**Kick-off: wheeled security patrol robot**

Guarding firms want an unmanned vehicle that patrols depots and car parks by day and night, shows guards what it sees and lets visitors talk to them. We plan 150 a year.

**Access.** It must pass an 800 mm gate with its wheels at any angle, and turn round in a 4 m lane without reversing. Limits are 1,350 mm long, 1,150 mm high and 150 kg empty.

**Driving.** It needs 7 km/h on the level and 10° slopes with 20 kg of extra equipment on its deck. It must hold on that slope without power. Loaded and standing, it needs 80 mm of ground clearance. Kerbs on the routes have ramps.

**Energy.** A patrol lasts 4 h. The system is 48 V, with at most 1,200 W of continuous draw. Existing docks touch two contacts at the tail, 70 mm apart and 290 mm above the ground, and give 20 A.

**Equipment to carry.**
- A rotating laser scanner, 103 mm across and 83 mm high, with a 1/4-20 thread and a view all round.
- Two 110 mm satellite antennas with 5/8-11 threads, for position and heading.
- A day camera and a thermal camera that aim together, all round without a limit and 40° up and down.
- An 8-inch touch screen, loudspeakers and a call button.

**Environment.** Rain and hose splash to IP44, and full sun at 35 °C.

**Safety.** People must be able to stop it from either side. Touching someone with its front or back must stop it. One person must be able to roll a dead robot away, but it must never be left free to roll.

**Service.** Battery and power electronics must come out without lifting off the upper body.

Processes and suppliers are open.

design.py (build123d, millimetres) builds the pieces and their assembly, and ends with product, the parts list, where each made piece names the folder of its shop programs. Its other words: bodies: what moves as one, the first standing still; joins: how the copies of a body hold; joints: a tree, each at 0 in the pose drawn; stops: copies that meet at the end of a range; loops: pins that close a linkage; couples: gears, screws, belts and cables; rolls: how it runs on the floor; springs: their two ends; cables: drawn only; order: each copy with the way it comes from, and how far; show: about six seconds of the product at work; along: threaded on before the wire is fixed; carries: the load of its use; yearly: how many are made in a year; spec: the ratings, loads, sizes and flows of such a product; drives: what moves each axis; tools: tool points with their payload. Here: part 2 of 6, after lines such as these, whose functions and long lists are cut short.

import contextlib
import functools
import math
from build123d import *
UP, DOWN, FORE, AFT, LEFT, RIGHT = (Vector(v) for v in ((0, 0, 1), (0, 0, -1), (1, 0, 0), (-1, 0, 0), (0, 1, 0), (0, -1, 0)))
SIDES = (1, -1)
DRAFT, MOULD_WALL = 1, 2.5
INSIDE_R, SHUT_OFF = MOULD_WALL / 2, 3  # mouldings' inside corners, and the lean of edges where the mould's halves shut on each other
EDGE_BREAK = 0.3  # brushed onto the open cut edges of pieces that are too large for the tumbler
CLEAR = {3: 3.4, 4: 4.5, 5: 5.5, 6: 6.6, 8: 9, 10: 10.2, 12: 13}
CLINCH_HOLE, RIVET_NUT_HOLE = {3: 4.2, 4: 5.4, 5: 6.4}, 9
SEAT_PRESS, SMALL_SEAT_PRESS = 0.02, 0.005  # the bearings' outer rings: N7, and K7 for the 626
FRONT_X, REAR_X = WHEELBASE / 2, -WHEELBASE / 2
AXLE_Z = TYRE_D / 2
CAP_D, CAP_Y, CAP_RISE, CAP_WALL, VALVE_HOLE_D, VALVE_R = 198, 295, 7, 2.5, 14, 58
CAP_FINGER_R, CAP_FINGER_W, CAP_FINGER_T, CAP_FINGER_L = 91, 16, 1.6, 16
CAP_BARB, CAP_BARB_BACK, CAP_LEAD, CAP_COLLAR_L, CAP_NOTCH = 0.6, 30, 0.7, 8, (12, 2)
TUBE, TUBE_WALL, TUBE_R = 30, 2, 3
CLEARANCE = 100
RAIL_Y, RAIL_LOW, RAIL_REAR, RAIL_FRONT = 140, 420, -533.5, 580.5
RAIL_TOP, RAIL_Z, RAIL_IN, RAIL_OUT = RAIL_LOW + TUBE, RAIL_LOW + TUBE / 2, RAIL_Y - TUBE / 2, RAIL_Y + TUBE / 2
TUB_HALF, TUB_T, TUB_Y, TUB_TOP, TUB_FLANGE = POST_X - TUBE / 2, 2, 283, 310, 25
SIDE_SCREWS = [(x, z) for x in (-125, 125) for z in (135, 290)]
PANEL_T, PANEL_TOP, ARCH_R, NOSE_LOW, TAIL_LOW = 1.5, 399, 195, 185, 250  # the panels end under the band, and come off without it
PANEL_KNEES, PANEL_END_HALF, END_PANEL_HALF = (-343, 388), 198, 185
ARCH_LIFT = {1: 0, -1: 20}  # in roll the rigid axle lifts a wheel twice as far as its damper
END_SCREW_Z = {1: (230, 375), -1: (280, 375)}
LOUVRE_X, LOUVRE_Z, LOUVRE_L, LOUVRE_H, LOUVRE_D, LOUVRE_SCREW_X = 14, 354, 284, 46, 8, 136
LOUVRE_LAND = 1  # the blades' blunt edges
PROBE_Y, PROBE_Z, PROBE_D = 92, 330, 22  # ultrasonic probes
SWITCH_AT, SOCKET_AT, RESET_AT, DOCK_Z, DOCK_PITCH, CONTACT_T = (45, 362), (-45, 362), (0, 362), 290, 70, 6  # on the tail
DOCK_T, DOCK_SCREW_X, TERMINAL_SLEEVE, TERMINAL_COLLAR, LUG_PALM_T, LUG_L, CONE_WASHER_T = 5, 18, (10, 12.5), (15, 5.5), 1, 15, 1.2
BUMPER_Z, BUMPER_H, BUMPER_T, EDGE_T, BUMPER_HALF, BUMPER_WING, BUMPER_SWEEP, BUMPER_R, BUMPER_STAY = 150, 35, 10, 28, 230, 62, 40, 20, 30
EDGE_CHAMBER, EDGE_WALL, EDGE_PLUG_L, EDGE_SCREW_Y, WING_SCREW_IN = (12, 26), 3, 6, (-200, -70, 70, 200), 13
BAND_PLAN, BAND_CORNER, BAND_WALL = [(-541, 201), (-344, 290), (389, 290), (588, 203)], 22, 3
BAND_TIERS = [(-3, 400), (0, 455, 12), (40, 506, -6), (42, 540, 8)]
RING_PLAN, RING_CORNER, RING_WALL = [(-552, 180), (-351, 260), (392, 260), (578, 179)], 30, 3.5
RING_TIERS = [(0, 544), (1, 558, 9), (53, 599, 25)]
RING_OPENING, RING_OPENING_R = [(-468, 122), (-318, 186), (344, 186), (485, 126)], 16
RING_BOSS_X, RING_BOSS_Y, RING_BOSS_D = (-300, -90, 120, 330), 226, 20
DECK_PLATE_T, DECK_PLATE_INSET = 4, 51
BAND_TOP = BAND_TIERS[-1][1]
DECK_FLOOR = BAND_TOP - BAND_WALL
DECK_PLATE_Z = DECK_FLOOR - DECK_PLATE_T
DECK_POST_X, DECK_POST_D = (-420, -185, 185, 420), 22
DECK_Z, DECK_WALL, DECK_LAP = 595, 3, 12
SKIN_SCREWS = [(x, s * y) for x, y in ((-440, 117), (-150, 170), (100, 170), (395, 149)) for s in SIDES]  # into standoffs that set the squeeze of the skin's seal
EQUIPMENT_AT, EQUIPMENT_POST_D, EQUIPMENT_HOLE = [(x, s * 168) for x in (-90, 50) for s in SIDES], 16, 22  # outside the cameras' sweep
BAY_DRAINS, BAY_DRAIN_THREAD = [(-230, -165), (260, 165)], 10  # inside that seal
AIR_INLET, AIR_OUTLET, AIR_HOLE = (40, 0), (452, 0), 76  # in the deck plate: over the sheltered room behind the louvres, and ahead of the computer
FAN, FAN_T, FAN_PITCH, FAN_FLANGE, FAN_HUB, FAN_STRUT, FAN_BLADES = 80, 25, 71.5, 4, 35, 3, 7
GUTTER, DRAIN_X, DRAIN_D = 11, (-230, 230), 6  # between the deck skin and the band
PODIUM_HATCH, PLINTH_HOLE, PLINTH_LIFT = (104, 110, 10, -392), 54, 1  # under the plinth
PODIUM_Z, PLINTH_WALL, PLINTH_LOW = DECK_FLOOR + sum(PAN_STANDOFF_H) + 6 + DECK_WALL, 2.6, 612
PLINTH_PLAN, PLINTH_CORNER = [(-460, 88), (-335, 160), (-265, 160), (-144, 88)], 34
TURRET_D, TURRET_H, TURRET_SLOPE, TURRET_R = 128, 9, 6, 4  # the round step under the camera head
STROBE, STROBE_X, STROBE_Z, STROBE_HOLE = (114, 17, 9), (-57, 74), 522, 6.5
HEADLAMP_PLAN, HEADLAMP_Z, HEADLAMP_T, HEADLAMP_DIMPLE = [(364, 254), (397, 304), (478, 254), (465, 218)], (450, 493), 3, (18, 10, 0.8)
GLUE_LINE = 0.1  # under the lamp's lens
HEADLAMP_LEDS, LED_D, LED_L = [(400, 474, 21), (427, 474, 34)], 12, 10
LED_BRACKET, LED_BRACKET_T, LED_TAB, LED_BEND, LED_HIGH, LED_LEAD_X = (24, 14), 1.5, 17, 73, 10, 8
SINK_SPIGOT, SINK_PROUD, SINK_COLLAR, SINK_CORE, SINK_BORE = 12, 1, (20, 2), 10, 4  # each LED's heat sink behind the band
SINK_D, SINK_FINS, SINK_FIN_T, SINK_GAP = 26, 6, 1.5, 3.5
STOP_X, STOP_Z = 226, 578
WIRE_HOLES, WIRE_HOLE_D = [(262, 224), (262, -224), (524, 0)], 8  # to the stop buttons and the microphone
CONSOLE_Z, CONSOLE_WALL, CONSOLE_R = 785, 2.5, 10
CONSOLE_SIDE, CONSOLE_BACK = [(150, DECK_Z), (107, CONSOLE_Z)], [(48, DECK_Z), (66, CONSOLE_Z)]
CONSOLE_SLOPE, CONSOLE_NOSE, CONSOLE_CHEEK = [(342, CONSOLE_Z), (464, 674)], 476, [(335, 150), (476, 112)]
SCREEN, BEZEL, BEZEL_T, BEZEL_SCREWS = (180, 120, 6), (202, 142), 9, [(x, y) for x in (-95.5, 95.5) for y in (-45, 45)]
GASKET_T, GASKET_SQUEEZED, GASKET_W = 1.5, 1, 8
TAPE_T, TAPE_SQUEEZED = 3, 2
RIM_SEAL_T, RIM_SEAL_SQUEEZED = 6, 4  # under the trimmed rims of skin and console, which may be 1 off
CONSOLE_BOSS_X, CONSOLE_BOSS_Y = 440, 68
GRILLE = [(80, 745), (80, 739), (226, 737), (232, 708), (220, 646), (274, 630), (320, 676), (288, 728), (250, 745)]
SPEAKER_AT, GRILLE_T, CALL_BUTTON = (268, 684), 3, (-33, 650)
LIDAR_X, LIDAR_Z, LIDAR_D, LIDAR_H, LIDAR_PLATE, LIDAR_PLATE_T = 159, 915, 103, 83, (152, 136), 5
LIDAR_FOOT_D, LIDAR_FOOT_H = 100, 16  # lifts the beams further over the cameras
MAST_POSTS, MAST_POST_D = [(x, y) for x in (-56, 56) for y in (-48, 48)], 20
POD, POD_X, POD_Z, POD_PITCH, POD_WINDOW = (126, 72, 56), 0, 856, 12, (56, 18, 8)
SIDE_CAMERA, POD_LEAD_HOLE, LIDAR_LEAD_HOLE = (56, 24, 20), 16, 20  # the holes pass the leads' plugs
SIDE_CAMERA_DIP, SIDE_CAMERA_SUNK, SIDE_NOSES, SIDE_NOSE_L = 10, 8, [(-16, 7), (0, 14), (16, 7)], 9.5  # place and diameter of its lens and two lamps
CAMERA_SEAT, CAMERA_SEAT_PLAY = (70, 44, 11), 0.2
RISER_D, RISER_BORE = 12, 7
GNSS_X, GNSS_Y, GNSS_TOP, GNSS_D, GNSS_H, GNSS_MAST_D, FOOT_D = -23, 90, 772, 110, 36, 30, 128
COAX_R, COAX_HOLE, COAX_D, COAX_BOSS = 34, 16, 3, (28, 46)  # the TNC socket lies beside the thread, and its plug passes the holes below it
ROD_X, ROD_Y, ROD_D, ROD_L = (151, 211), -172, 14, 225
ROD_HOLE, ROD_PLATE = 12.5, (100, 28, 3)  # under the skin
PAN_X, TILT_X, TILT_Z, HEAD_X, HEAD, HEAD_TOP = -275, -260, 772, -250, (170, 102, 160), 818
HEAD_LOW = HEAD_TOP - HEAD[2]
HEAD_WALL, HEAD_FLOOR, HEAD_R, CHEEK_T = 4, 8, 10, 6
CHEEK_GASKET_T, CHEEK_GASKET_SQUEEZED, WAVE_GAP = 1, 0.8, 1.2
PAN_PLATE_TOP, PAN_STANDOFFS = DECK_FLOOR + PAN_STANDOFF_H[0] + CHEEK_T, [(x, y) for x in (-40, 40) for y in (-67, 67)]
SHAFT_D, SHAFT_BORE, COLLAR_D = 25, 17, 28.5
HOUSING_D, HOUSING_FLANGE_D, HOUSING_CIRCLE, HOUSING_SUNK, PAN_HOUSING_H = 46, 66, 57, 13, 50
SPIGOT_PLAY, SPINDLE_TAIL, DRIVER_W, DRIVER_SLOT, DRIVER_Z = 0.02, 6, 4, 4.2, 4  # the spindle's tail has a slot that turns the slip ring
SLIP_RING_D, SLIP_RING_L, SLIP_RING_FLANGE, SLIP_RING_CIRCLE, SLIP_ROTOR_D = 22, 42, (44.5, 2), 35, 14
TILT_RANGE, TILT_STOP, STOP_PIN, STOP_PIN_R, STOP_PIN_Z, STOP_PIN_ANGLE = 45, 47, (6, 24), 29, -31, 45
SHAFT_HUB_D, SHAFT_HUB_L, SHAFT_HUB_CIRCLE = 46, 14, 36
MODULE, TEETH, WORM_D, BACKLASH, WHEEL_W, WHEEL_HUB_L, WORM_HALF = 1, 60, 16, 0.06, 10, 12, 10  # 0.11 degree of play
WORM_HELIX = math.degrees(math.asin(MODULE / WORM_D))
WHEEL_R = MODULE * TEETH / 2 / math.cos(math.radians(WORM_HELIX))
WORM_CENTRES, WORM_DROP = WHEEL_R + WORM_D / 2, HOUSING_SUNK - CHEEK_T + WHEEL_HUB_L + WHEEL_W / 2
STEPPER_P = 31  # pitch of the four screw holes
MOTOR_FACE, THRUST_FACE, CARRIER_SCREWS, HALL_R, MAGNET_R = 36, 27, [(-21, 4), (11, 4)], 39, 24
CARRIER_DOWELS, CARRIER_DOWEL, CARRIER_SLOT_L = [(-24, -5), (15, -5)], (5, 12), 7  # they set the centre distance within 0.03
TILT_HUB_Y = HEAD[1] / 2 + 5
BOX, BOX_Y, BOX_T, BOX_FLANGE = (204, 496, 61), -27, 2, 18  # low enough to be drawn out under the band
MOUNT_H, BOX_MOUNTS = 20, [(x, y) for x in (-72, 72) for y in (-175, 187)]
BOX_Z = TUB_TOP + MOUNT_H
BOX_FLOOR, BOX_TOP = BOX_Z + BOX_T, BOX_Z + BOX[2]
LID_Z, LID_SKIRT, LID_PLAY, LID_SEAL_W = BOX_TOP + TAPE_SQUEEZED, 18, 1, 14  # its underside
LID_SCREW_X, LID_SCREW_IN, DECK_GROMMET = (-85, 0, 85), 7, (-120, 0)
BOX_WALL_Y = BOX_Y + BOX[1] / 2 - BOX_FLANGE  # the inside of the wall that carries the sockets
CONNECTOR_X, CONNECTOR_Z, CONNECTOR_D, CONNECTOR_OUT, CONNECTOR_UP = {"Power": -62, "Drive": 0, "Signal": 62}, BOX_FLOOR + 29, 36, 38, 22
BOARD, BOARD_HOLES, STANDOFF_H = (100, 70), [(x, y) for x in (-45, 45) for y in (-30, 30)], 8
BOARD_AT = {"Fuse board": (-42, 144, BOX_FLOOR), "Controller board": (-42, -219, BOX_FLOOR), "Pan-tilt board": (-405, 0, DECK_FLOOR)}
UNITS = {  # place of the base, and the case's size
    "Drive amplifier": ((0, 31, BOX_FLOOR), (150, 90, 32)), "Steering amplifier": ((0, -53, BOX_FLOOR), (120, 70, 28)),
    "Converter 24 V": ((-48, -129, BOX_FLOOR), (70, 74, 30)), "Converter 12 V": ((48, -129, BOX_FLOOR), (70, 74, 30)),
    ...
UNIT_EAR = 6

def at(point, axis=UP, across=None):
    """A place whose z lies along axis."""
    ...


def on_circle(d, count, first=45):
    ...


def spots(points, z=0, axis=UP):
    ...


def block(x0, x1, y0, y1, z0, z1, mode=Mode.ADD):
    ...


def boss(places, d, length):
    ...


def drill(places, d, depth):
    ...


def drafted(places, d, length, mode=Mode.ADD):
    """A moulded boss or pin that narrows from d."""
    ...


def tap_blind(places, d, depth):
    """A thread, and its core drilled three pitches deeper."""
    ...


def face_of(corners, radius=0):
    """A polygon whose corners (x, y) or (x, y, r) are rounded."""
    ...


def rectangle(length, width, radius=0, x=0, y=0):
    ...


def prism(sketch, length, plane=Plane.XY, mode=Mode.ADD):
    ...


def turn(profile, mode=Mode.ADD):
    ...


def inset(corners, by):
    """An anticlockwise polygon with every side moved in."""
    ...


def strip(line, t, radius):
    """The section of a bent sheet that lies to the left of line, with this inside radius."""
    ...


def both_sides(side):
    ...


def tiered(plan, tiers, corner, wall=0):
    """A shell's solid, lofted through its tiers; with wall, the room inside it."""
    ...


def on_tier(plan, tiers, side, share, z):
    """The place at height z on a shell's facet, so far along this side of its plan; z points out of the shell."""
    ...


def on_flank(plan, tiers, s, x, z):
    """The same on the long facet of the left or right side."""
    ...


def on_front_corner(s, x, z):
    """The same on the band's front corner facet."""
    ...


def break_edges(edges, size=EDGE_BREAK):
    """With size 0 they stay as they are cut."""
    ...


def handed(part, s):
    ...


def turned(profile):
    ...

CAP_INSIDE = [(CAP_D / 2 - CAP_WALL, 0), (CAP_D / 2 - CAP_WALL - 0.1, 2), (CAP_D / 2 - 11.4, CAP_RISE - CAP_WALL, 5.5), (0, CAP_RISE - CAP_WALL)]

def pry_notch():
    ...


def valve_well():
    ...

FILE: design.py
@functools.cache
def make_hubcap():
    """A shallow dish that snaps into the rim with four fingers. A collar round the valve keeps it from turning, and a notch takes a screwdriver to pry it off."""
    r, w = CAP_D / 2, CAP_WALL
    tip, outer, back = -CAP_FINGER_L, CAP_FINGER_R, CAP_BARB / math.tan(math.radians(CAP_BARB_BACK))
    with BuildPart() as cap:
        revolve(Plane.XZ * face_of([(0, CAP_RISE), (r - 11, CAP_RISE, 8), (r - 0.1, CAP_RISE - 3, 2), (r, 0), *CAP_INSIDE]), Axis.Z)
        section = face_of([(outer - CAP_FINGER_T - 0.3, CAP_RISE - w + 0.2), (outer - CAP_FINGER_T, tip), (outer - CAP_LEAD, tip), (outer + CAP_BARB, tip + 5 - back), (outer, tip + 5), (outer, 0), (outer + CAP_BARB + 0.05, 0), (outer + CAP_BARB + 0.15, CAP_RISE - w + 0.2)])
        with BuildPart(mode=Mode.PRIVATE) as finger:
            revolve(Plane.XZ.rotated((0, 0, -10)) * section, Axis.Z, 20)
            block(0, r, -CAP_FINGER_W / 2, CAP_FINGER_W / 2, tip, CAP_RISE, Mode.INTERSECT)
        with PolarLocations(0, 4):
            add(finger.part)
        drafted(spots([(VALVE_R, 0)], CAP_RISE - w, DOWN), VALVE_HOLE_D + 3.6, CAP_RISE - w + CAP_COLLAR_L)
        add(valve_well(), mode=Mode.SUBTRACT)
        add(pry_notch(), mode=Mode.SUBTRACT)
    return cap.part


# Lower body


def make_side_panel(s, edge=EDGE_BREAK):
    y, end = TUB_Y + PANEL_T, PANEL_END_HALF
    front, rear = RAIL_FRONT + PANEL_T, RAIL_REAR - PANEL_T
    with BuildPart() as panel:
        prism(strip([(front, RAIL_IN + 2), (front, end), (PANEL_KNEES[1], y), (PANEL_KNEES[0], y), (rear, end), (rear, RAIL_IN + 2)], PANEL_T, 2), PANEL_TOP - CLEARANCE, Plane.XY.offset(CLEARANCE))
        for x, e, low in ((FRONT_X, 1, NOSE_LOW), (REAR_X, -1, TAIL_LOW)):
            block(x, x + e * 300, 0, 2 * y, CLEARANCE, low, Mode.SUBTRACT)
            centre = AXLE_Z + ARCH_LIFT[e]
            block(x - e * ARCH_R, x, 0, 2 * y, CLEARANCE, centre, Mode.SUBTRACT)
            knee = PANEL_KNEES[e > 0]
            corner = (Vector(front if e > 0 else rear, end) - Vector(knee, y)).normalized()
            flat, slanted = Plane(origin=(knee, y, centre), x_dir=FORE * e, z_dir=FORE.cross(UP) * e), Plane(origin=(knee, y, centre), x_dir=corner, z_dir=corner.cross(UP))
            past, run = e * (knee - x), 4  # the arch runs level through the bend
            crown = math.sqrt(ARCH_R**2 - (past - run) ** 2) if past > 2 * run and e > 0 else ARCH_R
            with BuildSketch(flat.offset(-5)):
                with Locations((-past, 0)):
                    Circle(ARCH_R)
                with Locations((-run if e > 0 else -past, 0)):
                    Rectangle(2 * ARCH_R, 2 * ARCH_R, align=(Align.MIN, Align.CENTER), mode=Mode.SUBTRACT)
                with Locations((run / 2, crown)):
                    Rectangle((run if e > 0 else past) + run / 2, ARCH_R, align=(Align.MAX, Align.MAX))
            extrude(amount=10, mode=Mode.SUBTRACT)
            reach = (ARCH_R - past) / abs(corner.X)
            with BuildSketch(slanted.offset(-5)):
                with BuildLine():
                    Polyline((reach, low - centre), (0, low - centre), (0, crown), (run, crown))
                    RadiusArc((run, crown), (reach, low - centre), ARCH_R)
                make_face()
            extrude(amount=10, mode=Mode.SUBTRACT)
            with BuildSketch(Plane.YZ.offset(front if e > 0 else rear)):  # notches that slide past the rivet nuts
                with Locations([(RAIL_Y - TUBE / 2, z) for z in END_SCREW_Z[e]]):
                    SlotCenterToCenter(TUBE, 13.5)
            extrude(amount=-e * PANEL_T, mode=Mode.SUBTRACT)
        flats = panel.faces().filter_by(lambda face: face.area > PANEL_T * face.outer_wire().length)
        bends = panel.faces().filter_by(GeomType.CYLINDER).filter_by(lambda face: face.axis_of_rotation.is_parallel(Axis.Z))
        skin = [rim for face in flats + bends for rim in face.edges()]
        break_edges([rim for rim in skin if skin.count(rim) == 1], edge)
        drill([at((x, y, z), LEFT) for x, z in SIDE_SCREWS], CLEAR[5], PANEL_T)
        prism(rectangle(LOUVRE_L - 28, LOUVRE_H - 14, 4, LOUVRE_X, LOUVRE_Z), PANEL_T, Plane.XZ.offset(-y), Mode.SUBTRACT)
        drill([at((LOUVRE_X + e * LOUVRE_SCREW_X, y, LOUVRE_Z), LEFT) for e in SIDES], 3.8, PANEL_T)
    return handed(panel.part, s)


DOCK_TERMINALS = [(s * DOCK_PITCH / 2, DOCK_Z) for s in SIDES]
DOCK_SCREWS = [(x + e * DOCK_SCREW_X, z) for x, z in DOCK_TERMINALS for e in SIDES]


def make_end_panel(end, edge=EDGE_BREAK):
    low = NOSE_LOW if end > 0 else TAIL_LOW
    with BuildPart() as panel:
        prism(rectangle(2 * END_PANEL_HALF, PANEL_TOP - low, 5, y=(PANEL_TOP + low) / 2), PANEL_T)
        break_edges(panel.faces().filter_by(Plane.XY).edges(), edge)
        drill(spots([(s * RAIL_Y, z) for s in SIDES for z in END_SCREW_Z[end]], PANEL_T), CLEAR[6], PANEL_T)
        drill(spots([(s * PROBE_Y, PROBE_Z) for s in SIDES], PANEL_T), PROBE_D, PANEL_T)
        if end < 0:
            drill(spots([SWITCH_AT, SOCKET_AT], PANEL_T), 22.3, PANEL_T)
            drill(spots([RESET_AT], PANEL_T), 16.2, PANEL_T)
            drill(spots(DOCK_SCREWS, PANEL_T), 10.2, PANEL_T)
            drill(spots(DOCK_TERMINALS, PANEL_T), TERMINAL_COLLAR[0] + 0.6, PANEL_T)
    return panel.part


def make_dock_block():
    """Insulates the two charging contacts; its collars pass through the tail panel. The terminals' sleeves pass it freely."""
    with BuildPart() as dock:
        prism(rectangle(2 * DOCK_PITCH, 36, 5, y=DOCK_Z), DOCK_T)
        block(-4, 4, DOCK_Z - 18, DOCK_Z + 18, DOCK_T, DOCK_T + CONTACT_T + 3)
        boss(spots(DOCK_SCREWS, -PANEL_T), 9.6, PANEL_T)
        drill(spots(DOCK_SCREWS, DOCK_T), CLEAR[4], DOCK_T + PANEL_T)
        boss(spots(DOCK_TERMINALS, 0, DOWN), *TERMINAL_COLLAR)
        drill(spots(DOCK_TERMINALS, DOCK_T), TERMINAL_SLEEVE[0] + 0.6, DOCK_T + TERMINAL_COLLAR[1])
    return dock.part


def make_dock_contact():
    """Two screws hold it; the one in the middle clamps lug and sleeve to it, with no plastic in the stack."""
    with BuildPart() as contact:
        prism(rectangle(52, 28, 4), CONTACT_T)
        drill(spots([(e * DOCK_SCREW_X, 0) for e in SIDES], CONTACT_T), 4, CONTACT_T)
        drill(spots([(0, 0)], CONTACT_T), 5, CONTACT_T)
    return contact.part


def make_louvre():
    """Two blades that shed rain, in a thin frame."""
    with BuildPart() as louvre:
        prism(rectangle(LOUVRE_L, LOUVRE_H, 4), 2)
        prism(rectangle(LOUVRE_L - 30, LOUVRE_H - 16, 3), 2, mode=Mode.SUBTRACT)
        for y in (19, 1):
            prism(face_of([(y - 1.5, 0), (y - 1.5, LOUVRE_LAND), (y - 12, LOUVRE_D), (y - 15, LOUVRE_D), (y - 15, LOUVRE_D - LOUVRE_LAND), (y - 4, 0)]), LOUVRE_L - 20, Plane.YZ.offset(10 - LOUVRE_L / 2))
        for e in SIDES:
            prism(rectangle(12, LOUVRE_H - 8, 2, x=e * LOUVRE_SCREW_X), LOUVRE_D + 1.5)
        drill(spots([(e * LOUVRE_SCREW_X, 0) for e in SIDES], 0, DOWN), 2.7, LOUVRE_D + 0.5)
    return louvre.part


def bumper_line(x):
    """A line along the bumper, x in front of the bar's back."""
    sweep = math.radians(BUMPER_SWEEP)
    knee = BUMPER_HALF + x * math.tan(sweep / 2)
    tip = (x - (BUMPER_WING + knee - BUMPER_HALF) * math.sin(sweep), knee + (BUMPER_WING + knee - BUMPER_HALF) * math.cos(sweep))
    return [tip, (x, knee), (x, -knee), (tip[0], -tip[1])]


BEND_SETBACK = BUMPER_R * math.tan(math.radians(BUMPER_SWEEP / 2))
EDGE_L, WING_L = 2 * (BUMPER_HALF - BEND_SETBACK), BUMPER_WING - BEND_SETBACK
# On the bar's three flat faces: z runs along each, and x out of it.
EDGE_PLACE = at((BUMPER_T, EDGE_L / 2, 0), RIGHT, FORE)
BUMPER_BENDS = [at((-BUMPER_R, s * EDGE_L / 2, 0), UP * s, FORE) for s in SIDES]
BEND_START = at((BUMPER_R + BUMPER_T, 0, 0), LEFT, FORE)
BEND_END = Rot(0, 0, BUMPER_SWEEP) * BEND_START
EDGE_SCREWS = [at((0, 0, EDGE_L / 2 + y), FORE) for y in EDGE_SCREW_Y]
WING_SCREWS = [at((0, 0, z), FORE) for z in (WING_SCREW_IN, WING_L - WING_SCREW_IN)]
RAIL_SCREWS = [EDGE_PLACE * hole for hole in EDGE_SCREWS] + [bend * BEND_END * hole for bend in BUMPER_BENDS for hole in WING_SCREWS]


def make_bumper_bar():
    with BuildPart() as bar:
        prism(strip(bumper_line(0), BUMPER_T, BUMPER_R), BUMPER_H, Plane.XY.offset(-BUMPER_H / 2))
        drill([at((BUMPER_T, s * RAIL_Y, 0), FORE) for s in SIDES], 8, BUMPER_T)
        drill(RAIL_SCREWS, 4, BUMPER_T)
    return bar.part


def make_post(d, length, thread):
    with BuildPart() as post:
        boss(spots([(0, 0)]), d, length)
        tap_blind([at((0, 0, length)), at((0, 0, 0), DOWN)], thread, 22)
    return post.part


# Shells


@functools.cache
def band_body(wall=0):
    return tiered(both_sides(BAND_PLAN), BAND_TIERS, BAND_CORNER, wall)


STROBE_PLACES = [on_flank(BAND_PLAN, BAND_TIERS, s, x, STROBE_Z) for x in STROBE_X for s in SIDES]
LED_BRACKETS = [on_front_corner(s, x, z) * Rot(0, 0, 90 + s * (90 + swing)) * Pos(0, 0, SINK_PROUD) for s in SIDES for x, z, swing in HEADLAMP_LEDS]
LED_HOLES = [bracket * Pos(LED_LEAD_X, 0, -SINK_PROUD) for bracket in LED_BRACKETS]
LED_SEAT = Rot(0, LED_BEND, 0) * Pos(-LED_HIGH, 0, LED_BRACKET_T)  # on its bracket; z is the beam
RING_BOSSES = [(x, s * RING_BOSS_Y) for x in RING_BOSS_X for s in SIDES]


def make_band():
    with BuildPart() as band:
        add(band_body())
        add(band_body(BAND_WALL), mode=Mode.SUBTRACT)
        prism(face_of(deck_plan(GUTTER), 20), 10, Plane.XY.offset(BAND_TOP - 8), Mode.SUBTRACT)
        drill(spots(RING_BOSSES, BAND_TOP), CLEAR[5], 4)
        drill(spots(WIRE_HOLES, BAND_TOP), 2 * WIRE_HOLE_D, 4)
        drill([place * Pos(0, 0, 1) for place in STROBE_PLACES], STROBE_HOLE, 5)
        drill([place * Pos(0, 0, 1) for place in LED_HOLES], SINK_SPIGOT, 5)
    return band.part


def make_led_bracket():
    """Bonded on its heat sink, clear of the band; it aims an LED down the road."""
    (long, wide), bend = LED_BRACKET, math.radians(LED_BEND)
    with BuildPart() as bracket:
        prism(strip([(-LED_TAB * math.cos(bend), LED_TAB * math.sin(bend)), (0, 0), (long, 0)], LED_BRACKET_T, LED_BRACKET_T), wide, Plane.XZ.offset(-wide / 2))
        fillet(bracket.edges().filter_by(lambda edge: abs(edge.length - LED_BRACKET_T) < 0.01 and edge.center().Z > LED_HIGH), wide / 2 - 1)
        drill(spots([(LED_LEAD_X, 0)], LED_BRACKET_T), SINK_BORE, LED_BRACKET_T)
    return bracket.part


SINK_NECK = -BAND_WALL - SINK_COLLAR[1]
SINK_GROOVES = [(z - SINK_GAP, z) for z in (SINK_NECK - k * (SINK_GAP + SINK_FIN_T) for k in range(SINK_FINS))]
SINK_END = SINK_GROOVES[-1][0] - SINK_FIN_T
SINK_BLANK = [(SINK_BORE / 2, SINK_END), (SINK_D / 2, SINK_END), (SINK_D / 2, SINK_GROOVES[0][0]), (SINK_COLLAR[0] / 2, SINK_GROOVES[0][0]), (SINK_COLLAR[0] / 2, -BAND_WALL),
              (SINK_SPIGOT / 2 - 0.1, -BAND_WALL), (SINK_SPIGOT / 2 - 0.1, SINK_PROUD, 0.3), (SINK_BORE / 2, SINK_PROUD)]


def make_lamp_sink():
    """Its spigot takes an LED's 1 W of heat through the band, to fins in the open air under the body. The lead runs in its bore."""
    with BuildPart() as sink:
        turn(SINK_BLANK)
        for low, top in SINK_GROOVES:
            turn([(SINK_CORE / 2, low), (SINK_D / 2, low), (SINK_D / 2, top), (SINK_CORE / 2, top)], Mode.SUBTRACT)
    return sink.part


def make_headlamp_lens(s):
    """A hollow wedge that stands out from the band's corner, so that the LEDs look ahead."""
    plan, (low, top), t = HEADLAMP_PLAN[::-1], HEADLAMP_Z, HEADLAMP_T
    inner, outer = Vector(*HEADLAMP_PLAN[0], top - 11), Vector(*HEADLAMP_PLAN[1], top - 11)
    with BuildPart() as lens:
        prism(face_of(plan, t + 2), top - low, Plane.XY.offset(low))
        fillet(lens.faces().sort_by(Axis.Z)[-1].edges(), t - 1)
        prism(face_of(inset(plan, t), 2), top - low - 2 * t, Plane.XY.offset(low + t), Mode.SUBTRACT)
        dimple = Plane(origin=inner + (outer - inner) * 0.62, x_dir=outer - inner, z_dir=UP.cross(outer - inner))
        prism(rectangle(*HEADLAMP_DIMPLE[:2], 4), -HEADLAMP_DIMPLE[2], dimple, Mode.SUBTRACT)
        # It follows the band's flat facets; the adhesive fills the gap over their blends.
        loft([Plane.XY.offset(z) * face_of(inset(both_sides(BAND_PLAN), inward - GLUE_LINE)) for inward, z, *_ in BAND_TIERS[:3]], ruled=True, mode=Mode.SUBTRACT)
    return handed(lens.part, s)


@functools.cache
def ring_body(wall=0):
    return tiered(both_sides(RING_PLAN), RING_TIERS, RING_CORNER, wall)


STOP_PLACES = [on_flank(RING_PLAN, RING_TIERS, s, STOP_X, STOP_Z) for s in SIDES]
MIC_PLACE = on_tier(both_sides(RING_PLAN), RING_TIERS, 3, RING_PLAN[3][1], STOP_Z)


def make_ring():
    with BuildPart() as ring:
        add(ring_body())
        add(ring_body(RING_WALL), mode=Mode.SUBTRACT)
        prism(face_of(both_sides(RING_OPENING), RING_OPENING_R), 10, Plane.XY.offset(DECK_Z - 2), Mode.SUBTRACT)
        drill([place * Pos(0, 0, 1) for place in STOP_PLACES], 16.2, 6)
        drill([MIC_PLACE * Pos(0, 0, 1)], 9.8, 6)
    return ring.part


RING_SLOPE = Plane(Pos(0, -RING_BOSS_Y, -BAND_TOP) * on_flank(RING_PLAN, RING_TIERS, 1, 0, STOP_Z)).offset(-RING_WALL)


def sloped_boss(slope, most):
    with BuildPart() as post:
        boss(spots([(0, 0)]), RING_BOSS_D, most)
        split(bisect_by=slope, keep=Keep.BOTTOM)
        drill([at((0, 0, 0), DOWN)], 6, 14)
    return post.part


def make_ring_boss():
    """Glued under the ring's slope, for a screw from below."""
    return sloped_boss(RING_SLOPE, 60)


def deck_plan(out=0):
    return inset(both_sides(RING_OPENING), -DECK_LAP - out)


@functools.cache
def deck_body(wall=0):
    with BuildPart() as deck:
        add(tiered(deck_plan(), [(-3, DECK_FLOOR + RIM_SEAL_SQUEEZED), (0, DECK_Z, 8)], 20, wall))
        add(tiered(both_sides(PLINTH_PLAN), [(2.4, DECK_Z - 10), (4.6, PODIUM_Z, 7)], PLINTH_CORNER - 4, wall))
    return deck.part


GNSS_AT = [(GNSS_X, s * GNSS_Y) for s in SIDES]
COAX_AT = [(GNSS_X, s * (GNSS_Y - COAX_R)) for s in SIDES]
MAST_AT = [(LIDAR_X + x, y) for x, y in MAST_POSTS]
PLINTH_SCREWS = [(PAN_X + x, y) for x, y in PAN_STANDOFFS]
CONSOLE_WAY = (LIDAR_X, 0)
SKIN_HOLES = [([(PAN_X, 0)], PLINTH_HOLE + 10), (GNSS_AT, GNSS_MAST_D + 1), (COAX_AT, COAX_HOLE), ([(x, ROD_Y) for x in ROD_X], ROD_HOLE), (EQUIPMENT_AT, EQUIPMENT_HOLE), (PLINTH_SCREWS + SKIN_SCREWS, CLEAR[4])]
CONSOLE_PLAN = both_sides([(CONSOLE_BACK[0][0], CONSOLE_SIDE[0][0]), *CONSOLE_CHEEK])


def hatches():
    """By their height, the openings through which the deck's electronics are changed once the console or the plinth is off."""
    return {DECK_Z: face_of(inset(CONSOLE_PLAN, GASKET_W + 2), 10), PODIUM_Z: rectangle(*PODIUM_HATCH)}


def make_deck_skin():
    with BuildPart() as skin:
        add(deck_body())
        add(deck_body(DECK_WALL), mode=Mode.SUBTRACT)
        for points, d in SKIN_HOLES:
            drill(spots(points, PODIUM_Z), d, PODIUM_Z - DECK_Z + 5)
        for z, hatch in hatches().items():
            prism(hatch, -DECK_WALL - 1, Plane.XY.offset(z), Mode.SUBTRACT)
    return skin.part


ROD_MIDDLE = sum(ROD_X) / 2


def make_antenna_plate():
    """Spreads a knock on the rod antennas over the skin."""
    with BuildPart() as plate:
        prism(rectangle(*ROD_PLATE[:2], 5), ROD_PLATE[2])
        drill(spots([(x - ROD_MIDDLE, 0) for x in ROD_X], ROD_PLATE[2]), ROD_HOLE, ROD_PLATE[2])
    return plate.part


def plinth_body(wall=0):
    top, r = PODIUM_Z + PLINTH_WALL, TURRET_D / 2
    outline = [(-r, top - TURRET_H), (r + 10, top - TURRET_H), (r + 10, top), (r, top), (r - TURRET_SLOPE, top + TURRET_H), (-r, top + TURRET_H)]
    low, rim, root, crown = inset(outline, wall)[1:5]
    section = face_of([(0, low[1]), low, rim, (*root, TURRET_R + wall), (*crown, TURRET_R + PLINTH_WALL - wall), (0, crown[1])])
    with BuildPart() as plinth:
        add(tiered(both_sides(PLINTH_PLAN), [(0, PLINTH_LOW), (1.2, top, 7)], PLINTH_CORNER, wall))
        revolve(Pos(PAN_X, 0) * (Plane.XZ * section), Axis((PAN_X, 0, 0), UP))
    return plinth.part


def make_plinth():
    with BuildPart() as plinth:
        add(plinth_body())
        add(plinth_body(PLINTH_WALL), mode=Mode.SUBTRACT)
        drill(spots([(PAN_X, 0)], PODIUM_Z + TURRET_H + 4), PLINTH_HOLE, 6)
        drill(spots(PLINTH_SCREWS, PODIUM_Z + 4), CLEAR[4], 6)
    return plinth.part


def console_flank(s, x, z):
    (low_y, low), (top_y, top) = CONSOLE_SIDE
    return at((x, s * (low_y + (top_y - low_y) * (z - low) / (top - low)), z), (0, s * (top - low), low_y - top_y), FORE)


def console_front(upper, lower, y=0, share=0.5):
    """A place on the facet that falls from upper to lower, each (x, z)."""
    dx, dz = lower[0] - upper[0], lower[1] - upper[1]
    return at((upper[0] + dx * share, y, upper[1] + dz * share), (-dz, 0, dx), LEFT)


SCREEN_PLACE = console_front(*CONSOLE_SLOPE, share=0.52)
CALL_PLACE = console_front(CONSOLE_SLOPE[1], (CONSOLE_NOSE, DECK_Z), CALL_BUTTON[0], (CONSOLE_SLOPE[1][1] - CALL_BUTTON[1]) / (CONSOLE_SLOPE[1][1] - DECK_Z))
SPEAKER_PLACES = [console_flank(s, *SPEAKER_AT) for s in SIDES]
SOUND_HOLES = [(0, 0), *on_circle(30, 6, 0)]


@functools.cache
def console_body(wall=0, low=DECK_Z + RIM_SEAL_SQUEEZED):
    (knee_x, knee_y), (nose_x, nose_y) = CONSOLE_CHEEK
    lean = Vector(0, CONSOLE_SIDE[1][0] - CONSOLE_SIDE[0][0], CONSOLE_Z - DECK_Z)
    cheek = lean.cross(Vector(nose_x - knee_x, nose_y - knee_y, 0)) + UP * -2400
    facets = [SCREEN_PLACE, CALL_PLACE, *SPEAKER_PLACES, console_front(*CONSOLE_BACK), *(at((knee_x, s * knee_y, DECK_Z), (cheek.X, s * cheek.Y, cheek.Z)) for s in SIDES)]
    with BuildPart() as core:
        block(0, 600, -200, 200, low - 30, CONSOLE_Z - CONSOLE_R)
        for facet in facets:
            split(bisect_by=Plane(facet).offset(-CONSOLE_R), keep=Keep.BOTTOM)
        offset(amount=CONSOLE_R - wall, kind=Kind.ARC)
        split(bisect_by=Plane.XY.offset(low))
    return core.part


def make_console():
    with BuildPart() as console:
        add(console_body())
        add(console_body(CONSOLE_WALL), mode=Mode.SUBTRACT)
        drill(spots(MAST_AT, CONSOLE_Z), RISER_D + 1, 4)
        drill(spots([CONSOLE_WAY], CONSOLE_Z), 40, 4)
        drill([SCREEN_PLACE], 20, 4)
        drill([SCREEN_PLACE * Pos(x, y) for x, y in BEZEL_SCREWS], 3.8, 4)
        drill([CALL_PLACE], 16.2, 4)
        drill([place * Pos(x, y) for place in SPEAKER_PLACES for x, y in SOUND_HOLES], 11, 4)
    return console.part


CONSOLE_BOSSES = [(CONSOLE_BOSS_X, s * CONSOLE_BOSS_Y) for s in SIDES]
CONSOLE_CEILING = Plane(Pos(-CONSOLE_BOSS_X, 0, -DECK_FLOOR) * SCREEN_PLACE).offset(-CONSOLE_WALL)


def make_console_boss():
    """Glued under the screen's slope; a screw through the deck plate draws the console's nose onto its seal."""
    return sloped_boss(CONSOLE_CEILING, CONSOLE_Z - DECK_FLOOR)


def make_bezel():
    with BuildPart() as bezel:
        prism(rectangle(*BEZEL, 6), BEZEL_T)
        chamfer(bezel.faces().sort_by(Axis.Z)[-1].edges(), 1.5)
        prism(rectangle(SCREEN[0] + 1, SCREEN[1] + 1), GASKET_SQUEEZED + SCREEN[2], mode=Mode.SUBTRACT)
        prism(rectangle(SCREEN[0] - 4, SCREEN[1] - 4, 2), BEZEL_T, mode=Mode.SUBTRACT)
        drill(spots(BEZEL_SCREWS, 0, DOWN), 2.7, BEZEL_T - 1.2)
    return bezel.part


def make_grille(s):
    """The speaker's cover, whose upper edge runs aft as a trim line. Its origin is the speaker's middle."""
    lean = math.dist(*CONSOLE_SIDE) / (CONSOLE_Z - DECK_Z)
    with BuildPart() as grille:
        prism(face_of([(x - SPEAKER_AT[0], (SPEAKER_AT[1] - z) * lean) for x, z in GRILLE], 2), GRILLE_T)
        with BuildSketch():
            with GridLocations(0, 7, 1, 6):
                SlotOverall(42, 2)
        extrude(amount=GRILLE_T, mode=Mode.SUBTRACT)
    return handed(grille.part, s)

def unit_screws(name):
    (x, y, _), size = UNITS[name]
    return [(x + e * (size[0] / 2 + UNIT_EAR), y) for e in SIDES]


def board_posts(name):
    return [(BOARD_AT[name][0] + x, BOARD_AT[name][1] + y) for x, y in BOARD_HOLES]


def electrics_screws(z):
    """By their thread, the screws of all units and boards that stand at height z."""
    units = [p for name in UNITS if UNITS[name][0][2] == z for p in unit_screws(name)]
    boards = [p for name in BOARD_AT if BOARD_AT[name][2] == z for p in board_posts(name)]
    return {4: spots(units, z), 3: spots(boards, z)}


DECK_POSTS = [(x, s * RAIL_Y) for x in DECK_POST_X for s in SIDES]
DRAINS = [(x, s * (RING_OPENING[1][1] + DECK_LAP + GUTTER - DRAIN_D / 2)) for x in DRAIN_X for s in SIDES]
SLIP_RING_SCREWS = on_circle(SLIP_RING_CIRCLE, 3, 90)
FAN_SCREWS = [(i * FAN_PITCH / 2, j * FAN_PITCH / 2) for i in SIDES for j in SIDES]
INLET_SCREWS, OUTLET_SCREWS = ([(x + u, y + v) for u, v in FAN_SCREWS] for x, y in (AIR_INLET, AIR_OUTLET))


def make_deck_plate():
    with BuildPart() as plate:
        prism(face_of(inset(both_sides(BAND_PLAN), DECK_PLATE_INSET), 20), DECK_PLATE_T, Plane.XY.offset(DECK_PLATE_Z))
        for points, d in ((DECK_POSTS + EQUIPMENT_AT, CLEAR[8]), (RING_BOSSES + CONSOLE_BOSSES, CLEAR[5]), (WIRE_HOLES, WIRE_HOLE_D), (MAST_AT, CLEAR[6]), (GNSS_AT, CLEAR[12]), (PLINTH_SCREWS + SKIN_SCREWS, CLEAR[4]),
                          ([DECK_GROMMET], 40), (DRAINS, DRAIN_D), (BAY_DRAINS, BAY_DRAIN_THREAD), ([(PAN_X, 0)], SLIP_RING_D + 0.4), ([(PAN_X + x, y) for x, y in SLIP_RING_SCREWS], 4),
                          ([AIR_INLET, AIR_OUTLET], AIR_HOLE), (INLET_SCREWS, CLEAR[4]), (OUTLET_SCREWS, 4)):
            drill(spots(points, DECK_FLOOR), d, DECK_PLATE_T)
        for d, places in electrics_screws(DECK_FLOOR).items():
            drill(places, d, DECK_PLATE_T)
    return plate.part


LID_SCREWS = [(x, BOX_Y + s * (BOX[1] / 2 - LID_SCREW_IN)) for x in LID_SCREW_X for s in SIDES]
CONNECTORS = {use: at((x, BOX_WALL_Y + BOX_T, CONNECTOR_Z), LEFT, UP) for use, x in CONNECTOR_X.items()}


def make_box():
    """Floor and long walls of the power electronics' box; its two ends are welded in tight."""
    x = BOX[0] / 2
    with BuildPart() as box:
        prism(strip([(-x, BOX_TOP), (-x, BOX_Z), (x, BOX_Z), (x, BOX_TOP)], BOX_T, BOX_T), BOX[1], Plane.XZ.offset(-BOX_Y - BOX[1] / 2))
        drill(spots(BOX_MOUNTS, BOX_FLOOR), CLEAR[6], BOX_T)
        for d, places in electrics_screws(BOX_FLOOR).items():
            drill(places, CLINCH_HOLE[d], BOX_T)
    return box.part


def make_box_end(sockets):
    """Its inside lies on y = 0; its flange points outward and takes the lid's screws."""
    half = BOX[0] / 2 - BOX_T - 0.1
    with BuildPart() as end:
        prism(strip([(BOX_FLANGE, BOX_TOP), (0, BOX_TOP), (0, BOX_FLOOR)], BOX_T, BOX_T), 2 * half, Plane.YZ.offset(-half))
        fillet(end.edges().filter_by(Axis.Y).group_by(Axis.Z)[0], BOX_T)
        drill(spots([(x, BOX_FLANGE - LID_SCREW_IN) for x in LID_SCREW_X], BOX_TOP), CLINCH_HOLE[4], BOX_T)
        if sockets:
            drill([at((x, BOX_T, CONNECTOR_Z), LEFT) for x in CONNECTOR_X.values()], CONNECTOR_D + 0.3, BOX_T)
    return end.part


def make_box_lid():
    x, top = BOX[0] / 2 + BOX_T + LID_PLAY, LID_Z + BOX_T
    with BuildPart() as lid:
        prism(strip([(x, top - LID_SKIRT), (x, top), (-x, top), (-x, top - LID_SKIRT)], BOX_T, BOX_T), BOX[1], Plane.XZ.offset(-BOX_Y - BOX[1] / 2))
        drill(spots(LID_SCREWS, top), CLEAR[4], BOX_T)
    return lid.part


def make_board():
    with BuildPart() as board:
        prism(rectangle(*BOARD), 1.6)
        drill(spots(BOARD_HOLES, 1.6), 3.2, 1.6)
    return board.part


# Lidar and antennas

PEDESTAL_Z = CONSOLE_Z + TAPE_SQUEEZED
PEDESTAL_H = LIDAR_Z - LIDAR_PLATE_T - PEDESTAL_Z
LIDAR_LEAD = (-LIDAR_PLATE[0] / 2, 0, PEDESTAL_H - 26)
LIDAR_DOWELS = [(0, -44.5), (0, 44.5)]


PEDESTAL = (LIDAR_PLATE[0] - 2, LIDAR_PLATE[1] - 2)
PEDESTAL_PLAN = both_sides([(e * (PEDESTAL[0] / 2 + 1), PEDESTAL[1] / 2 + 1) for e in (-1, 1)])
POD_LEADS = [(POD_X, s * PEDESTAL[1] / 2, POD_Z - PEDESTAL_Z) for s in SIDES]
PEDESTAL_WINDOW = [(x * i, y * j) for i, j, order in ((1, 1, 1), (-1, 1, -1), (-1, -1, 1), (1, -1, -1)) for x, y in [(69, 22), (36, 55)][::order]]
PEDESTAL_GATE, GATE_WELL, GATE_HOLE = (66, 35), (7, 0.6), 4.5  # the sprue is drilled out of a well, so that nothing of it stands under the lidar's plate


def cup_body(length, width, high, corner, wall=0):
    """A moulded cup's solid, standing on its rim; with wall, the room inside it."""
    with BuildPart() as cup:
        extrude(rectangle(length - 2 * wall, width - 2 * wall, corner - wall), high - wall, taper=DRAFT)
        if wall:
            fillet(cup.faces().sort_by(Axis.Z)[-1].edges(), INSIDE_R)
    return cup.part


def make_pedestal():
    """A cover round the four risers. It is bonded tight under the lidar's plate, which presses it onto its seal."""
    with BuildPart() as pedestal:
        add(cup_body(*PEDESTAL, PEDESTAL_H, 8))
        add(cup_body(*PEDESTAL, PEDESTAL_H, 8, MOULD_WALL), mode=Mode.SUBTRACT)
        prism(face_of(PEDESTAL_WINDOW, 6), MOULD_WALL, Plane.XY.offset(PEDESTAL_H - MOULD_WALL), Mode.SUBTRACT)
        drill(spots(MAST_POSTS, PEDESTAL_H), RISER_D + 0.8, MOULD_WALL)
        drill(spots([PEDESTAL_GATE], PEDESTAL_H), *GATE_WELL)
        drill(spots([PEDESTAL_GATE], PEDESTAL_H), GATE_HOLE, MOULD_WALL)
        drill([at(LIDAR_LEAD, AFT)], LIDAR_LEAD_HOLE, 8)
        drill([at(point, LEFT * s) for s, point in zip(SIDES, POD_LEADS)], POD_LEAD_HOLE, 8)
    return pedestal.part


def make_pod():
    """The slanted hood of a side camera, whose seat is bonded into its window."""
    with BuildPart() as pod:
        add(cup_body(*POD, 7))
        fillet(pod.faces().sort_by(Axis.Z)[-1].edges(), 2)
        add(cup_body(*POD, 7, MOULD_WALL), mode=Mode.SUBTRACT)
        prism(rectangle(*POD_WINDOW), -MOULD_WALL, Plane.XY.offset(POD[2]), Mode.SUBTRACT)
    return pod.part


def camera_in_pod(s):
    """Turned back by the pod's slant, so that its horizon is level, and dipped toward the road."""
    return Pos(0, 0, POD[2]) * Rot(0, 0, -s * POD_PITCH) * Rot(-s * (SIDE_CAMERA_DIP + DRAFT), 0, 0) * Pos(0, 0, -SIDE_CAMERA_SUNK)


def make_side_camera(play=0):
    """Its shoulder lies on z = 0; with play, the pocket that takes it."""
    with BuildPart() as camera:
        prism(rectangle(SIDE_CAMERA[0] + 2 * play, SIDE_CAMERA[1] + 2 * play, 6 + play), -SIDE_CAMERA[2])
        for x, d in SIDE_NOSES:
            boss(spots([(x, 0)]), d + 2 * play, SIDE_NOSE_L)
    return camera.part


def make_camera_seat(s):
    """Its dark oval fills the pod's window; the pocket behind it sets the camera's aim."""
    (long, wide, corner), play, inside = POD_WINDOW, CAMERA_SEAT_PLAY, Plane.XY.offset(POD[2] - MOULD_WALL)
    with BuildPart() as seat:
        prism(rectangle(*CAMERA_SEAT[:2], 6), -CAMERA_SEAT[2], inside)
        prism(rectangle(long - 2 * play, wide - 2 * play, corner - play), MOULD_WALL - 0.5, inside)
        add(camera_in_pod(1) * make_side_camera(play), mode=Mode.SUBTRACT)
    return handed(seat.part, s)


def make_riser():
    """It passes through the console and stands on its post, so that the screw clamps metal only."""
    high = CONSOLE_WALL + TAPE_SQUEEZED + PEDESTAL_H
    return turned([(RISER_BORE / 2, 0), (RISER_D / 2, 0), (RISER_D / 2, high), (RISER_BORE / 2, high)])


def make_lidar_foot():
    with BuildPart() as foot:
        boss(spots([(0, 0)]), LIDAR_FOOT_D, LIDAR_FOOT_H)
        drill(spots([(0, 0)], LIDAR_FOOT_H), CLEAR[6], LIDAR_FOOT_H)
        drill(spots(LIDAR_DOWELS, LIDAR_FOOT_H), CLEAR[4], LIDAR_FOOT_H)
    return foot.part


def make_lidar_plate():
    with BuildPart() as plate:
        prism(rectangle(*LIDAR_PLATE, 10), LIDAR_PLATE_T)
        for points, d in (([(0, 0), *MAST_POSTS], CLEAR[6]), (LIDAR_DOWELS, 4)):
            drill(spots(points, LIDAR_PLATE_T), d, LIDAR_PLATE_T)
    return plate.part


MAST_H = GNSS_TOP - GNSS_H - DECK_FLOOR
GNSS_MAST = [(5.1, 0), (GNSS_MAST_D / 2, 0, 0.5), (GNSS_MAST_D / 2, MAST_H, 0.5), (6.4, MAST_H), (6.4, MAST_H + 4), (7.94, MAST_H + 4), (7.94, MAST_H + 16, 1.4), (5.1, MAST_H + 16)]  # 5/8-11 UNC


def make_antenna_mast():
    with BuildPart() as mast:
        turn(GNSS_MAST)
        drill([at((0, 0, 0), DOWN)], 12, 20)
    return mast.part


FOOT_NECK, FOOT_H = GNSS_MAST_D / 2 + 0.3, GNSS_TOP - GNSS_H - DECK_Z
FOOT_OUTSIDE = [(FOOT_D / 2, 0), (FOOT_D / 2 - 0.1, 3), (FOOT_D / 2 - 3, 17, 8), (FOOT_NECK + 5, 40, 26), (FOOT_NECK + MOULD_WALL, FOOT_H)]
FOOT_INSIDE = [(FOOT_NECK, FOOT_H), (FOOT_NECK + 2.5, 38.4, 28.5), (FOOT_D / 2 - 5.2, 15.3, 5.5), (FOOT_D / 2 - MOULD_WALL, 0)]


def foot_body(wall=0):
    """With a flat-topped boss for the lead's grommet; with wall, the room inside it."""
    with BuildPart() as foot:
        revolve(Plane.XZ * face_of([(0, 0), (0, FOOT_H), *(FOOT_INSIDE if wall else FOOT_OUTSIDE[::-1])]), Axis.Z)
        drafted(spots([(COAX_R, 0)]), COAX_BOSS[0] - 2 * wall, COAX_BOSS[1] - wall)
        if wall:
            fillet(foot.faces().filter_by(Plane.XY).sort_by(Axis.Z)[1].edges(), INSIDE_R)
        else:
            fillet([edge for edge in foot.edges(Select.NEW) if edge.geom_type == GeomType.BSPLINE], INSIDE_R)
    return foot.part


def make_antenna_foot():
    with BuildPart() as foot:
        add(foot_body())
        add(foot_body(MOULD_WALL), mode=Mode.SUBTRACT)
        drill(spots([(COAX_R, 0)], COAX_BOSS[1]), COAX_HOLE, MOULD_WALL)
    return foot.part


# Pan and tilt. Both axes have a hollow shaft in two 6805 bearings, a worm wheel and a worm on its carrier.

SEAL_D, BEARING_D, BEARING_W = 40, 37, 7
HOUSING_SEAT = (BEARING_D - SEAT_PRESS) / 2


def housing_profile(top, bore):
    spigot = (HOUSING_D - SPIGOT_PLAY) / 2
    return [(HOUSING_SEAT, -HOUSING_SUNK, 0.4), (spigot, -HOUSING_SUNK, 0.7), (spigot, 0), (HOUSING_FLANGE_D / 2, 0, 0.4), (HOUSING_FLANGE_D / 2, 4, 0.4), *top, *bore, (16.5, BEARING_W - HOUSING_SUNK), (HOUSING_SEAT, BEARING_W - HOUSING_SUNK)]


TILT_HOUSING = housing_profile([], [(SEAL_D / 2, 4, 0.5), (SEAL_D / 2, -3), (16.5, -3)])
PAN_BEARING_Z = PAN_HOUSING_H - 17
PAN_HOUSING = housing_profile([(HOUSING_D / 2 + 1, 4), (HOUSING_D / 2 + 1, PAN_HOUSING_H, 1)], [(SEAL_D / 2, PAN_HOUSING_H, 0.5), (SEAL_D / 2, PAN_HOUSING_H - 7), (HOUSING_SEAT, PAN_HOUSING_H - 7, 0.4), (HOUSING_SEAT, PAN_BEARING_Z), (16.5, PAN_BEARING_Z)])
HOUSING_SCREWS = on_circle(HOUSING_CIRCLE, 4)


def make_housing(profile):
    with BuildPart() as housing:
        turn(profile)
        drill(spots(HOUSING_SCREWS, 4), CLEAR[4], 4)
    return housing.part


def shaft_profile(low, collar, top):
    r, bore = SHAFT_D / 2, SHAFT_BORE / 2
    return [(bore, low, 0.5), (r, low, 0.6), (r, collar[0]), (COLLAR_D / 2, collar[0]), (COLLAR_D / 2, collar[1]), (r, collar[1]), (r, top, 0.6), (bore, top, 0.5)]


WHEEL_L, WHEEL_SCREW_Z, FLAT_DEEP = WHEEL_HUB_L + WHEEL_W, WHEEL_W / 2 + 5.5, 0.8
PAN_COLLAR = (PAN_BEARING_Z + BEARING_W, PAN_BEARING_Z + BEARING_W + 2)
SPINDLE_LOW = -HOUSING_SUNK - WHEEL_L - SPINDLE_TAIL
PAN_SPINDLE = shaft_profile(SPINDLE_LOW, PAN_COLLAR, HEAD_LOW - PAN_PLATE_TOP)
TILT_BEARING_Y, TILT_END = HEAD[1] / 2 - HOUSING_SUNK, TILT_HUB_Y + SHAFT_HUB_L
TILT_COLLAR = (WAVE_GAP - TILT_BEARING_Y, TILT_BEARING_Y - WHEEL_L)  # a spring washer takes up the head shell's sawn length
TILT_SHAFT = shaft_profile(-TILT_END, TILT_COLLAR, TILT_END)
PAN_FLATS = (-CHEEK_T - WORM_DROP + WHEEL_SCREW_Z, HEAD_LOW - PAN_PLATE_TOP - SHAFT_HUB_L / 2)
TILT_FLATS = (SHAFT_HUB_L / 2 - TILT_END, HEAD[1] / 2 - CHEEK_T - WORM_DROP + WHEEL_SCREW_Z, TILT_END - SHAFT_HUB_L / 2)
FLAT_W, TILT_WINDOW_Z, TILT_WINDOW_D = 7, -14, 14
TILT_WINDOW = at((COLLAR_D / 2, 0, TILT_WINDOW_Z), FORE)
TILT_FINGER = Rot(0, 0, 180 + STOP_PIN_ANGLE) * at((SHAFT_BORE / 2 + 0.25, 0, STOP_PIN_Z), FORE)


def hollow_shaft(profile, flats):
    turn(profile)
    for z in flats:
        block(SHAFT_D / 2 - FLAT_DEEP, SHAFT_D, -SHAFT_D, SHAFT_D, z - FLAT_W / 2, z + FLAT_W / 2, Mode.SUBTRACT)


def driver_slot():
    """It leaves the slip ring's lug 0.1 of play on each side."""
    with BuildSketch() as slot:
        with Locations((0, SPINDLE_LOW)):
            SlotCenterToCenter(2 * DRIVER_Z, DRIVER_SLOT, rotation=90)
    return slot.sketch


def make_pan_spindle():
    with BuildPart() as spindle:
        hollow_shaft(PAN_SPINDLE, PAN_FLATS)
        prism(driver_slot(), SHAFT_D, Plane.YZ, Mode.SUBTRACT)
    return spindle.part


def make_tilt_shaft():
    """Its flats and its cable window face down. A pin in its collar runs between two in the right cheek."""
    with BuildPart() as shaft:
        hollow_shaft(TILT_SHAFT, TILT_FLATS)
        drill([TILT_WINDOW], TILT_WINDOW_D, COLLAR_D / 2)
        drill([TILT_FINGER * Pos(0, 0, COLLAR_D / 2)], STOP_PIN[0], 0.7 * COLLAR_D)
    return shaft.part


SHAFT_HUB = [(SHAFT_D / 2 + 0.01, 0, 0.5), (SHAFT_HUB_D / 2, 0, 0.5), (SHAFT_HUB_D / 2, SHAFT_HUB_L, 0.5), (SHAFT_D / 2 + 0.01, SHAFT_HUB_L, 0.5)]
HUB_SCREWS, HUB_COUNTERBORE = on_circle(SHAFT_HUB_CIRCLE, 4), (7.5, 4.5)


def make_shaft_hub():
    """Its screws go up into the head's floor, or through a camera's body into the cradle."""
    with BuildPart() as hub:
        turn(SHAFT_HUB)
        drill(spots(HUB_SCREWS, SHAFT_HUB_L), CLEAR[4], SHAFT_HUB_L)
        drill(spots(HUB_SCREWS, 0, DOWN), *HUB_COUNTERBORE)
        drill([at((SHAFT_HUB_D / 2, 0, SHAFT_HUB_L / 2), FORE)], 5, SHAFT_HUB_D / 2)
    return hub.part


def make_hub_gasket():
    with BuildPart() as gasket:
        boss(spots([(0, 0)]), SHAFT_HUB_D, CHEEK_GASKET_T)
        drill(spots([(0, 0)], CHEEK_GASKET_T), SHAFT_BORE + 1, CHEEK_GASKET_T)
        drill(spots(HUB_SCREWS, CHEEK_GASKET_T), 4, CHEEK_GASKET_T)
    return gasket.part


WHEEL_TOP = WHEEL_L - WHEEL_W / 2
WORM_WHEEL = [(SHAFT_D / 2 + 0.01, -WHEEL_W / 2, 0.5), (WHEEL_R + MODULE, -WHEEL_W / 2), (WHEEL_R + MODULE, WHEEL_W / 2), (19, WHEEL_W / 2), (19, WHEEL_TOP - 1, 0.4), (COLLAR_D / 2, WHEEL_TOP - 1), (COLLAR_D / 2, WHEEL_TOP), (SHAFT_D / 2 + 0.01, WHEEL_TOP, 0.5)]


@functools.cache
def make_worm_wheel():
    """Involute teeth at the worm's lead angle, with a gap on each axis."""
    pressure = math.radians(20)
    base, involute = WHEEL_R * math.cos(pressure), lambda a: math.tan(a) - a
    half = lambda r: math.pi / TEETH / 2 - BACKLASH / 2 / WHEEL_R + involute(pressure) - involute(math.acos(base / r))
    radii, twist = (WHEEL_R - 1.25 * MODULE, WHEEL_R, WHEEL_R + MODULE), WHEEL_W * math.tan(math.radians(WORM_HELIX)) / WHEEL_R
    flank = lambda k, s: [(r * math.cos(a := (k + 0.5) * math.tau / TEETH + s * half(r) - twist / 2), r * math.sin(a)) for r in radii]
    with BuildPart() as wheel:
        with BuildSketch(Plane.XY.offset(-WHEEL_W / 2), mode=Mode.PRIVATE) as teeth:
            with BuildLine():
                for k in range(TEETH):
                    rise, fall = flank(k, -1), flank(k, 1)
                    ThreePointArc(*rise)
                    Line(rise[2], fall[2])
                    ThreePointArc(*fall)
                    Line(fall[0], flank(k + 1, -1)[0])
            make_face()
        add(Solid.extrude_linear_with_rotation(teeth.sketch.face(), (0, 0, 0), (0, 0, WHEEL_W), math.degrees(twist)))
        drill(spots([(0, 0)], WHEEL_W / 2), 2 * SHAFT_D, WHEEL_W)
        turn([(min(r, SHAFT_D + 1), *rest) for r, *rest in WORM_WHEEL])
        drill([at((19, 0, WHEEL_SCREW_Z), FORE)], 5, 19)
        drill(spots([(-MAGNET_R, 0)], WHEEL_W / 2), 4.1, 2)
    return wheel.part


WORM_LEAD, WORM_ROOT, WORM_SCREW_Z = math.pi * MODULE, WORM_D / 2 - 1.25 * MODULE, -19
WORM_CHAMFER = 2.5  # down past the root, so that the thread has no feather edge at its ends
WORM_GAP = WORM_LEAD / 2 - 2.5 * MODULE * math.tan(math.radians(20))
WORM = [(2.51, 3 - MOTOR_FACE, 0.3), (6.5, 3 - MOTOR_FACE, 0.5), (6.5, -WORM_HALF), (WORM_D / 2 + MODULE, WORM_CHAMFER - WORM_HALF), (WORM_D / 2 + MODULE, WORM_HALF, WORM_CHAMFER), (4.75, WORM_HALF), (4.75, THRUST_FACE - 6), (3, THRUST_FACE - 6),
        (3, THRUST_FACE - 1, 0.2), (1.9, THRUST_FACE - 1), (1.9, THRUST_FACE + 1), (2.5, THRUST_FACE + 1), (2.5, THRUST_FACE + 7.5, 0.6), (0, THRUST_FACE + 7.5), (0, -WORM_HALF - 0.5), (2.51, -WORM_HALF - 0.5)]


@functools.cache
def make_worm():
    """One right-hand start; at its middle a thread faces +x."""
    tip, wide = WORM_D / 2 + MODULE + 0.3, WORM_GAP / 2 + 2.55 * MODULE * math.tan(math.radians(20))
    groove = Plane.XZ * face_of([(WORM_ROOT, -WORM_GAP / 2), (tip, -wide), (tip, wide), (WORM_ROOT, WORM_GAP / 2)])
    with BuildPart() as worm:
        turn(WORM)
        one_turn = sweep(groove, Edge.make_helix(WORM_LEAD, WORM_LEAD, WORM_D / 2), is_frenet=True, mode=Mode.PRIVATE)
        for k in range(-5, 4):
            add(Pos(0, 0, (k + 0.5) * WORM_LEAD) * one_turn, mode=Mode.SUBTRACT)
        drill([at((6.5, 0, WORM_SCREW_Z), FORE)], 4, 6.5)
    return worm.part


STEPPER_SCREWS = [(y * STEPPER_P / 2, z * STEPPER_P / 2) for y in SIDES for z in SIDES]  # NEMA 17
CARRIER_HALF, CARRIER_BASE, CARRIER_FLANGE, CARRIER_WALLS, KEEPER_R = 12, 8, 21, (6, 8), 14


def carrier_slot():
    """The first dowel's slot lies along the worm: it holds the centre distance, and takes up the dowels' spacing."""
    with BuildSketch() as slot:
        with Locations(CARRIER_DOWELS[0]):
            SlotOverall(CARRIER_SLOT_L, CARRIER_DOWEL[0])
    return slot.sketch


def make_worm_carrier():
    """It stands on z = 0 with the worm along x; the wheel lies toward -y."""
    with BuildPart() as carrier:
        block(-MOTOR_FACE, THRUST_FACE, -CARRIER_HALF, CARRIER_HALF, 0, CARRIER_BASE)
        block(-MOTOR_FACE, CARRIER_WALLS[0] - MOTOR_FACE, -CARRIER_FLANGE, CARRIER_FLANGE, 0, WORM_DROP + CARRIER_FLANGE)
        block(THRUST_FACE - CARRIER_WALLS[1], THRUST_FACE, -CARRIER_HALF, CARRIER_HALF, 0, WORM_DROP + CARRIER_FLANGE)
        drill([at((-MOTOR_FACE, 0, WORM_DROP), AFT)], 22.1, 6)
        drill([at((-MOTOR_FACE, y, WORM_DROP + z), AFT) for y, z in STEPPER_SCREWS], CLEAR[3], 6)
        drill([at((THRUST_FACE, 0, WORM_DROP), FORE)], 19 - SMALL_SEAT_PRESS, 6)
        drill([at((THRUST_FACE, 0, WORM_DROP), FORE)], 16.5, 8)
        drill([at((THRUST_FACE, 0, WORM_DROP + KEEPER_R), FORE)], 4, 8)
        drill(spots(CARRIER_SCREWS, CARRIER_BASE), 4, CARRIER_BASE)
        prism(carrier_slot(), CARRIER_BASE, mode=Mode.SUBTRACT)
        drill(spots(CARRIER_DOWELS[1:], CARRIER_BASE), CARRIER_DOWEL[0], CARRIER_BASE)
    return carrier.part


# Where the carrier and the Hall switch hang under a plate whose upper face is z = 0, with the shaft at the origin
CARRIER_PLACE = at((0, -WORM_CENTRES, -CHEEK_T), DOWN, FORE)
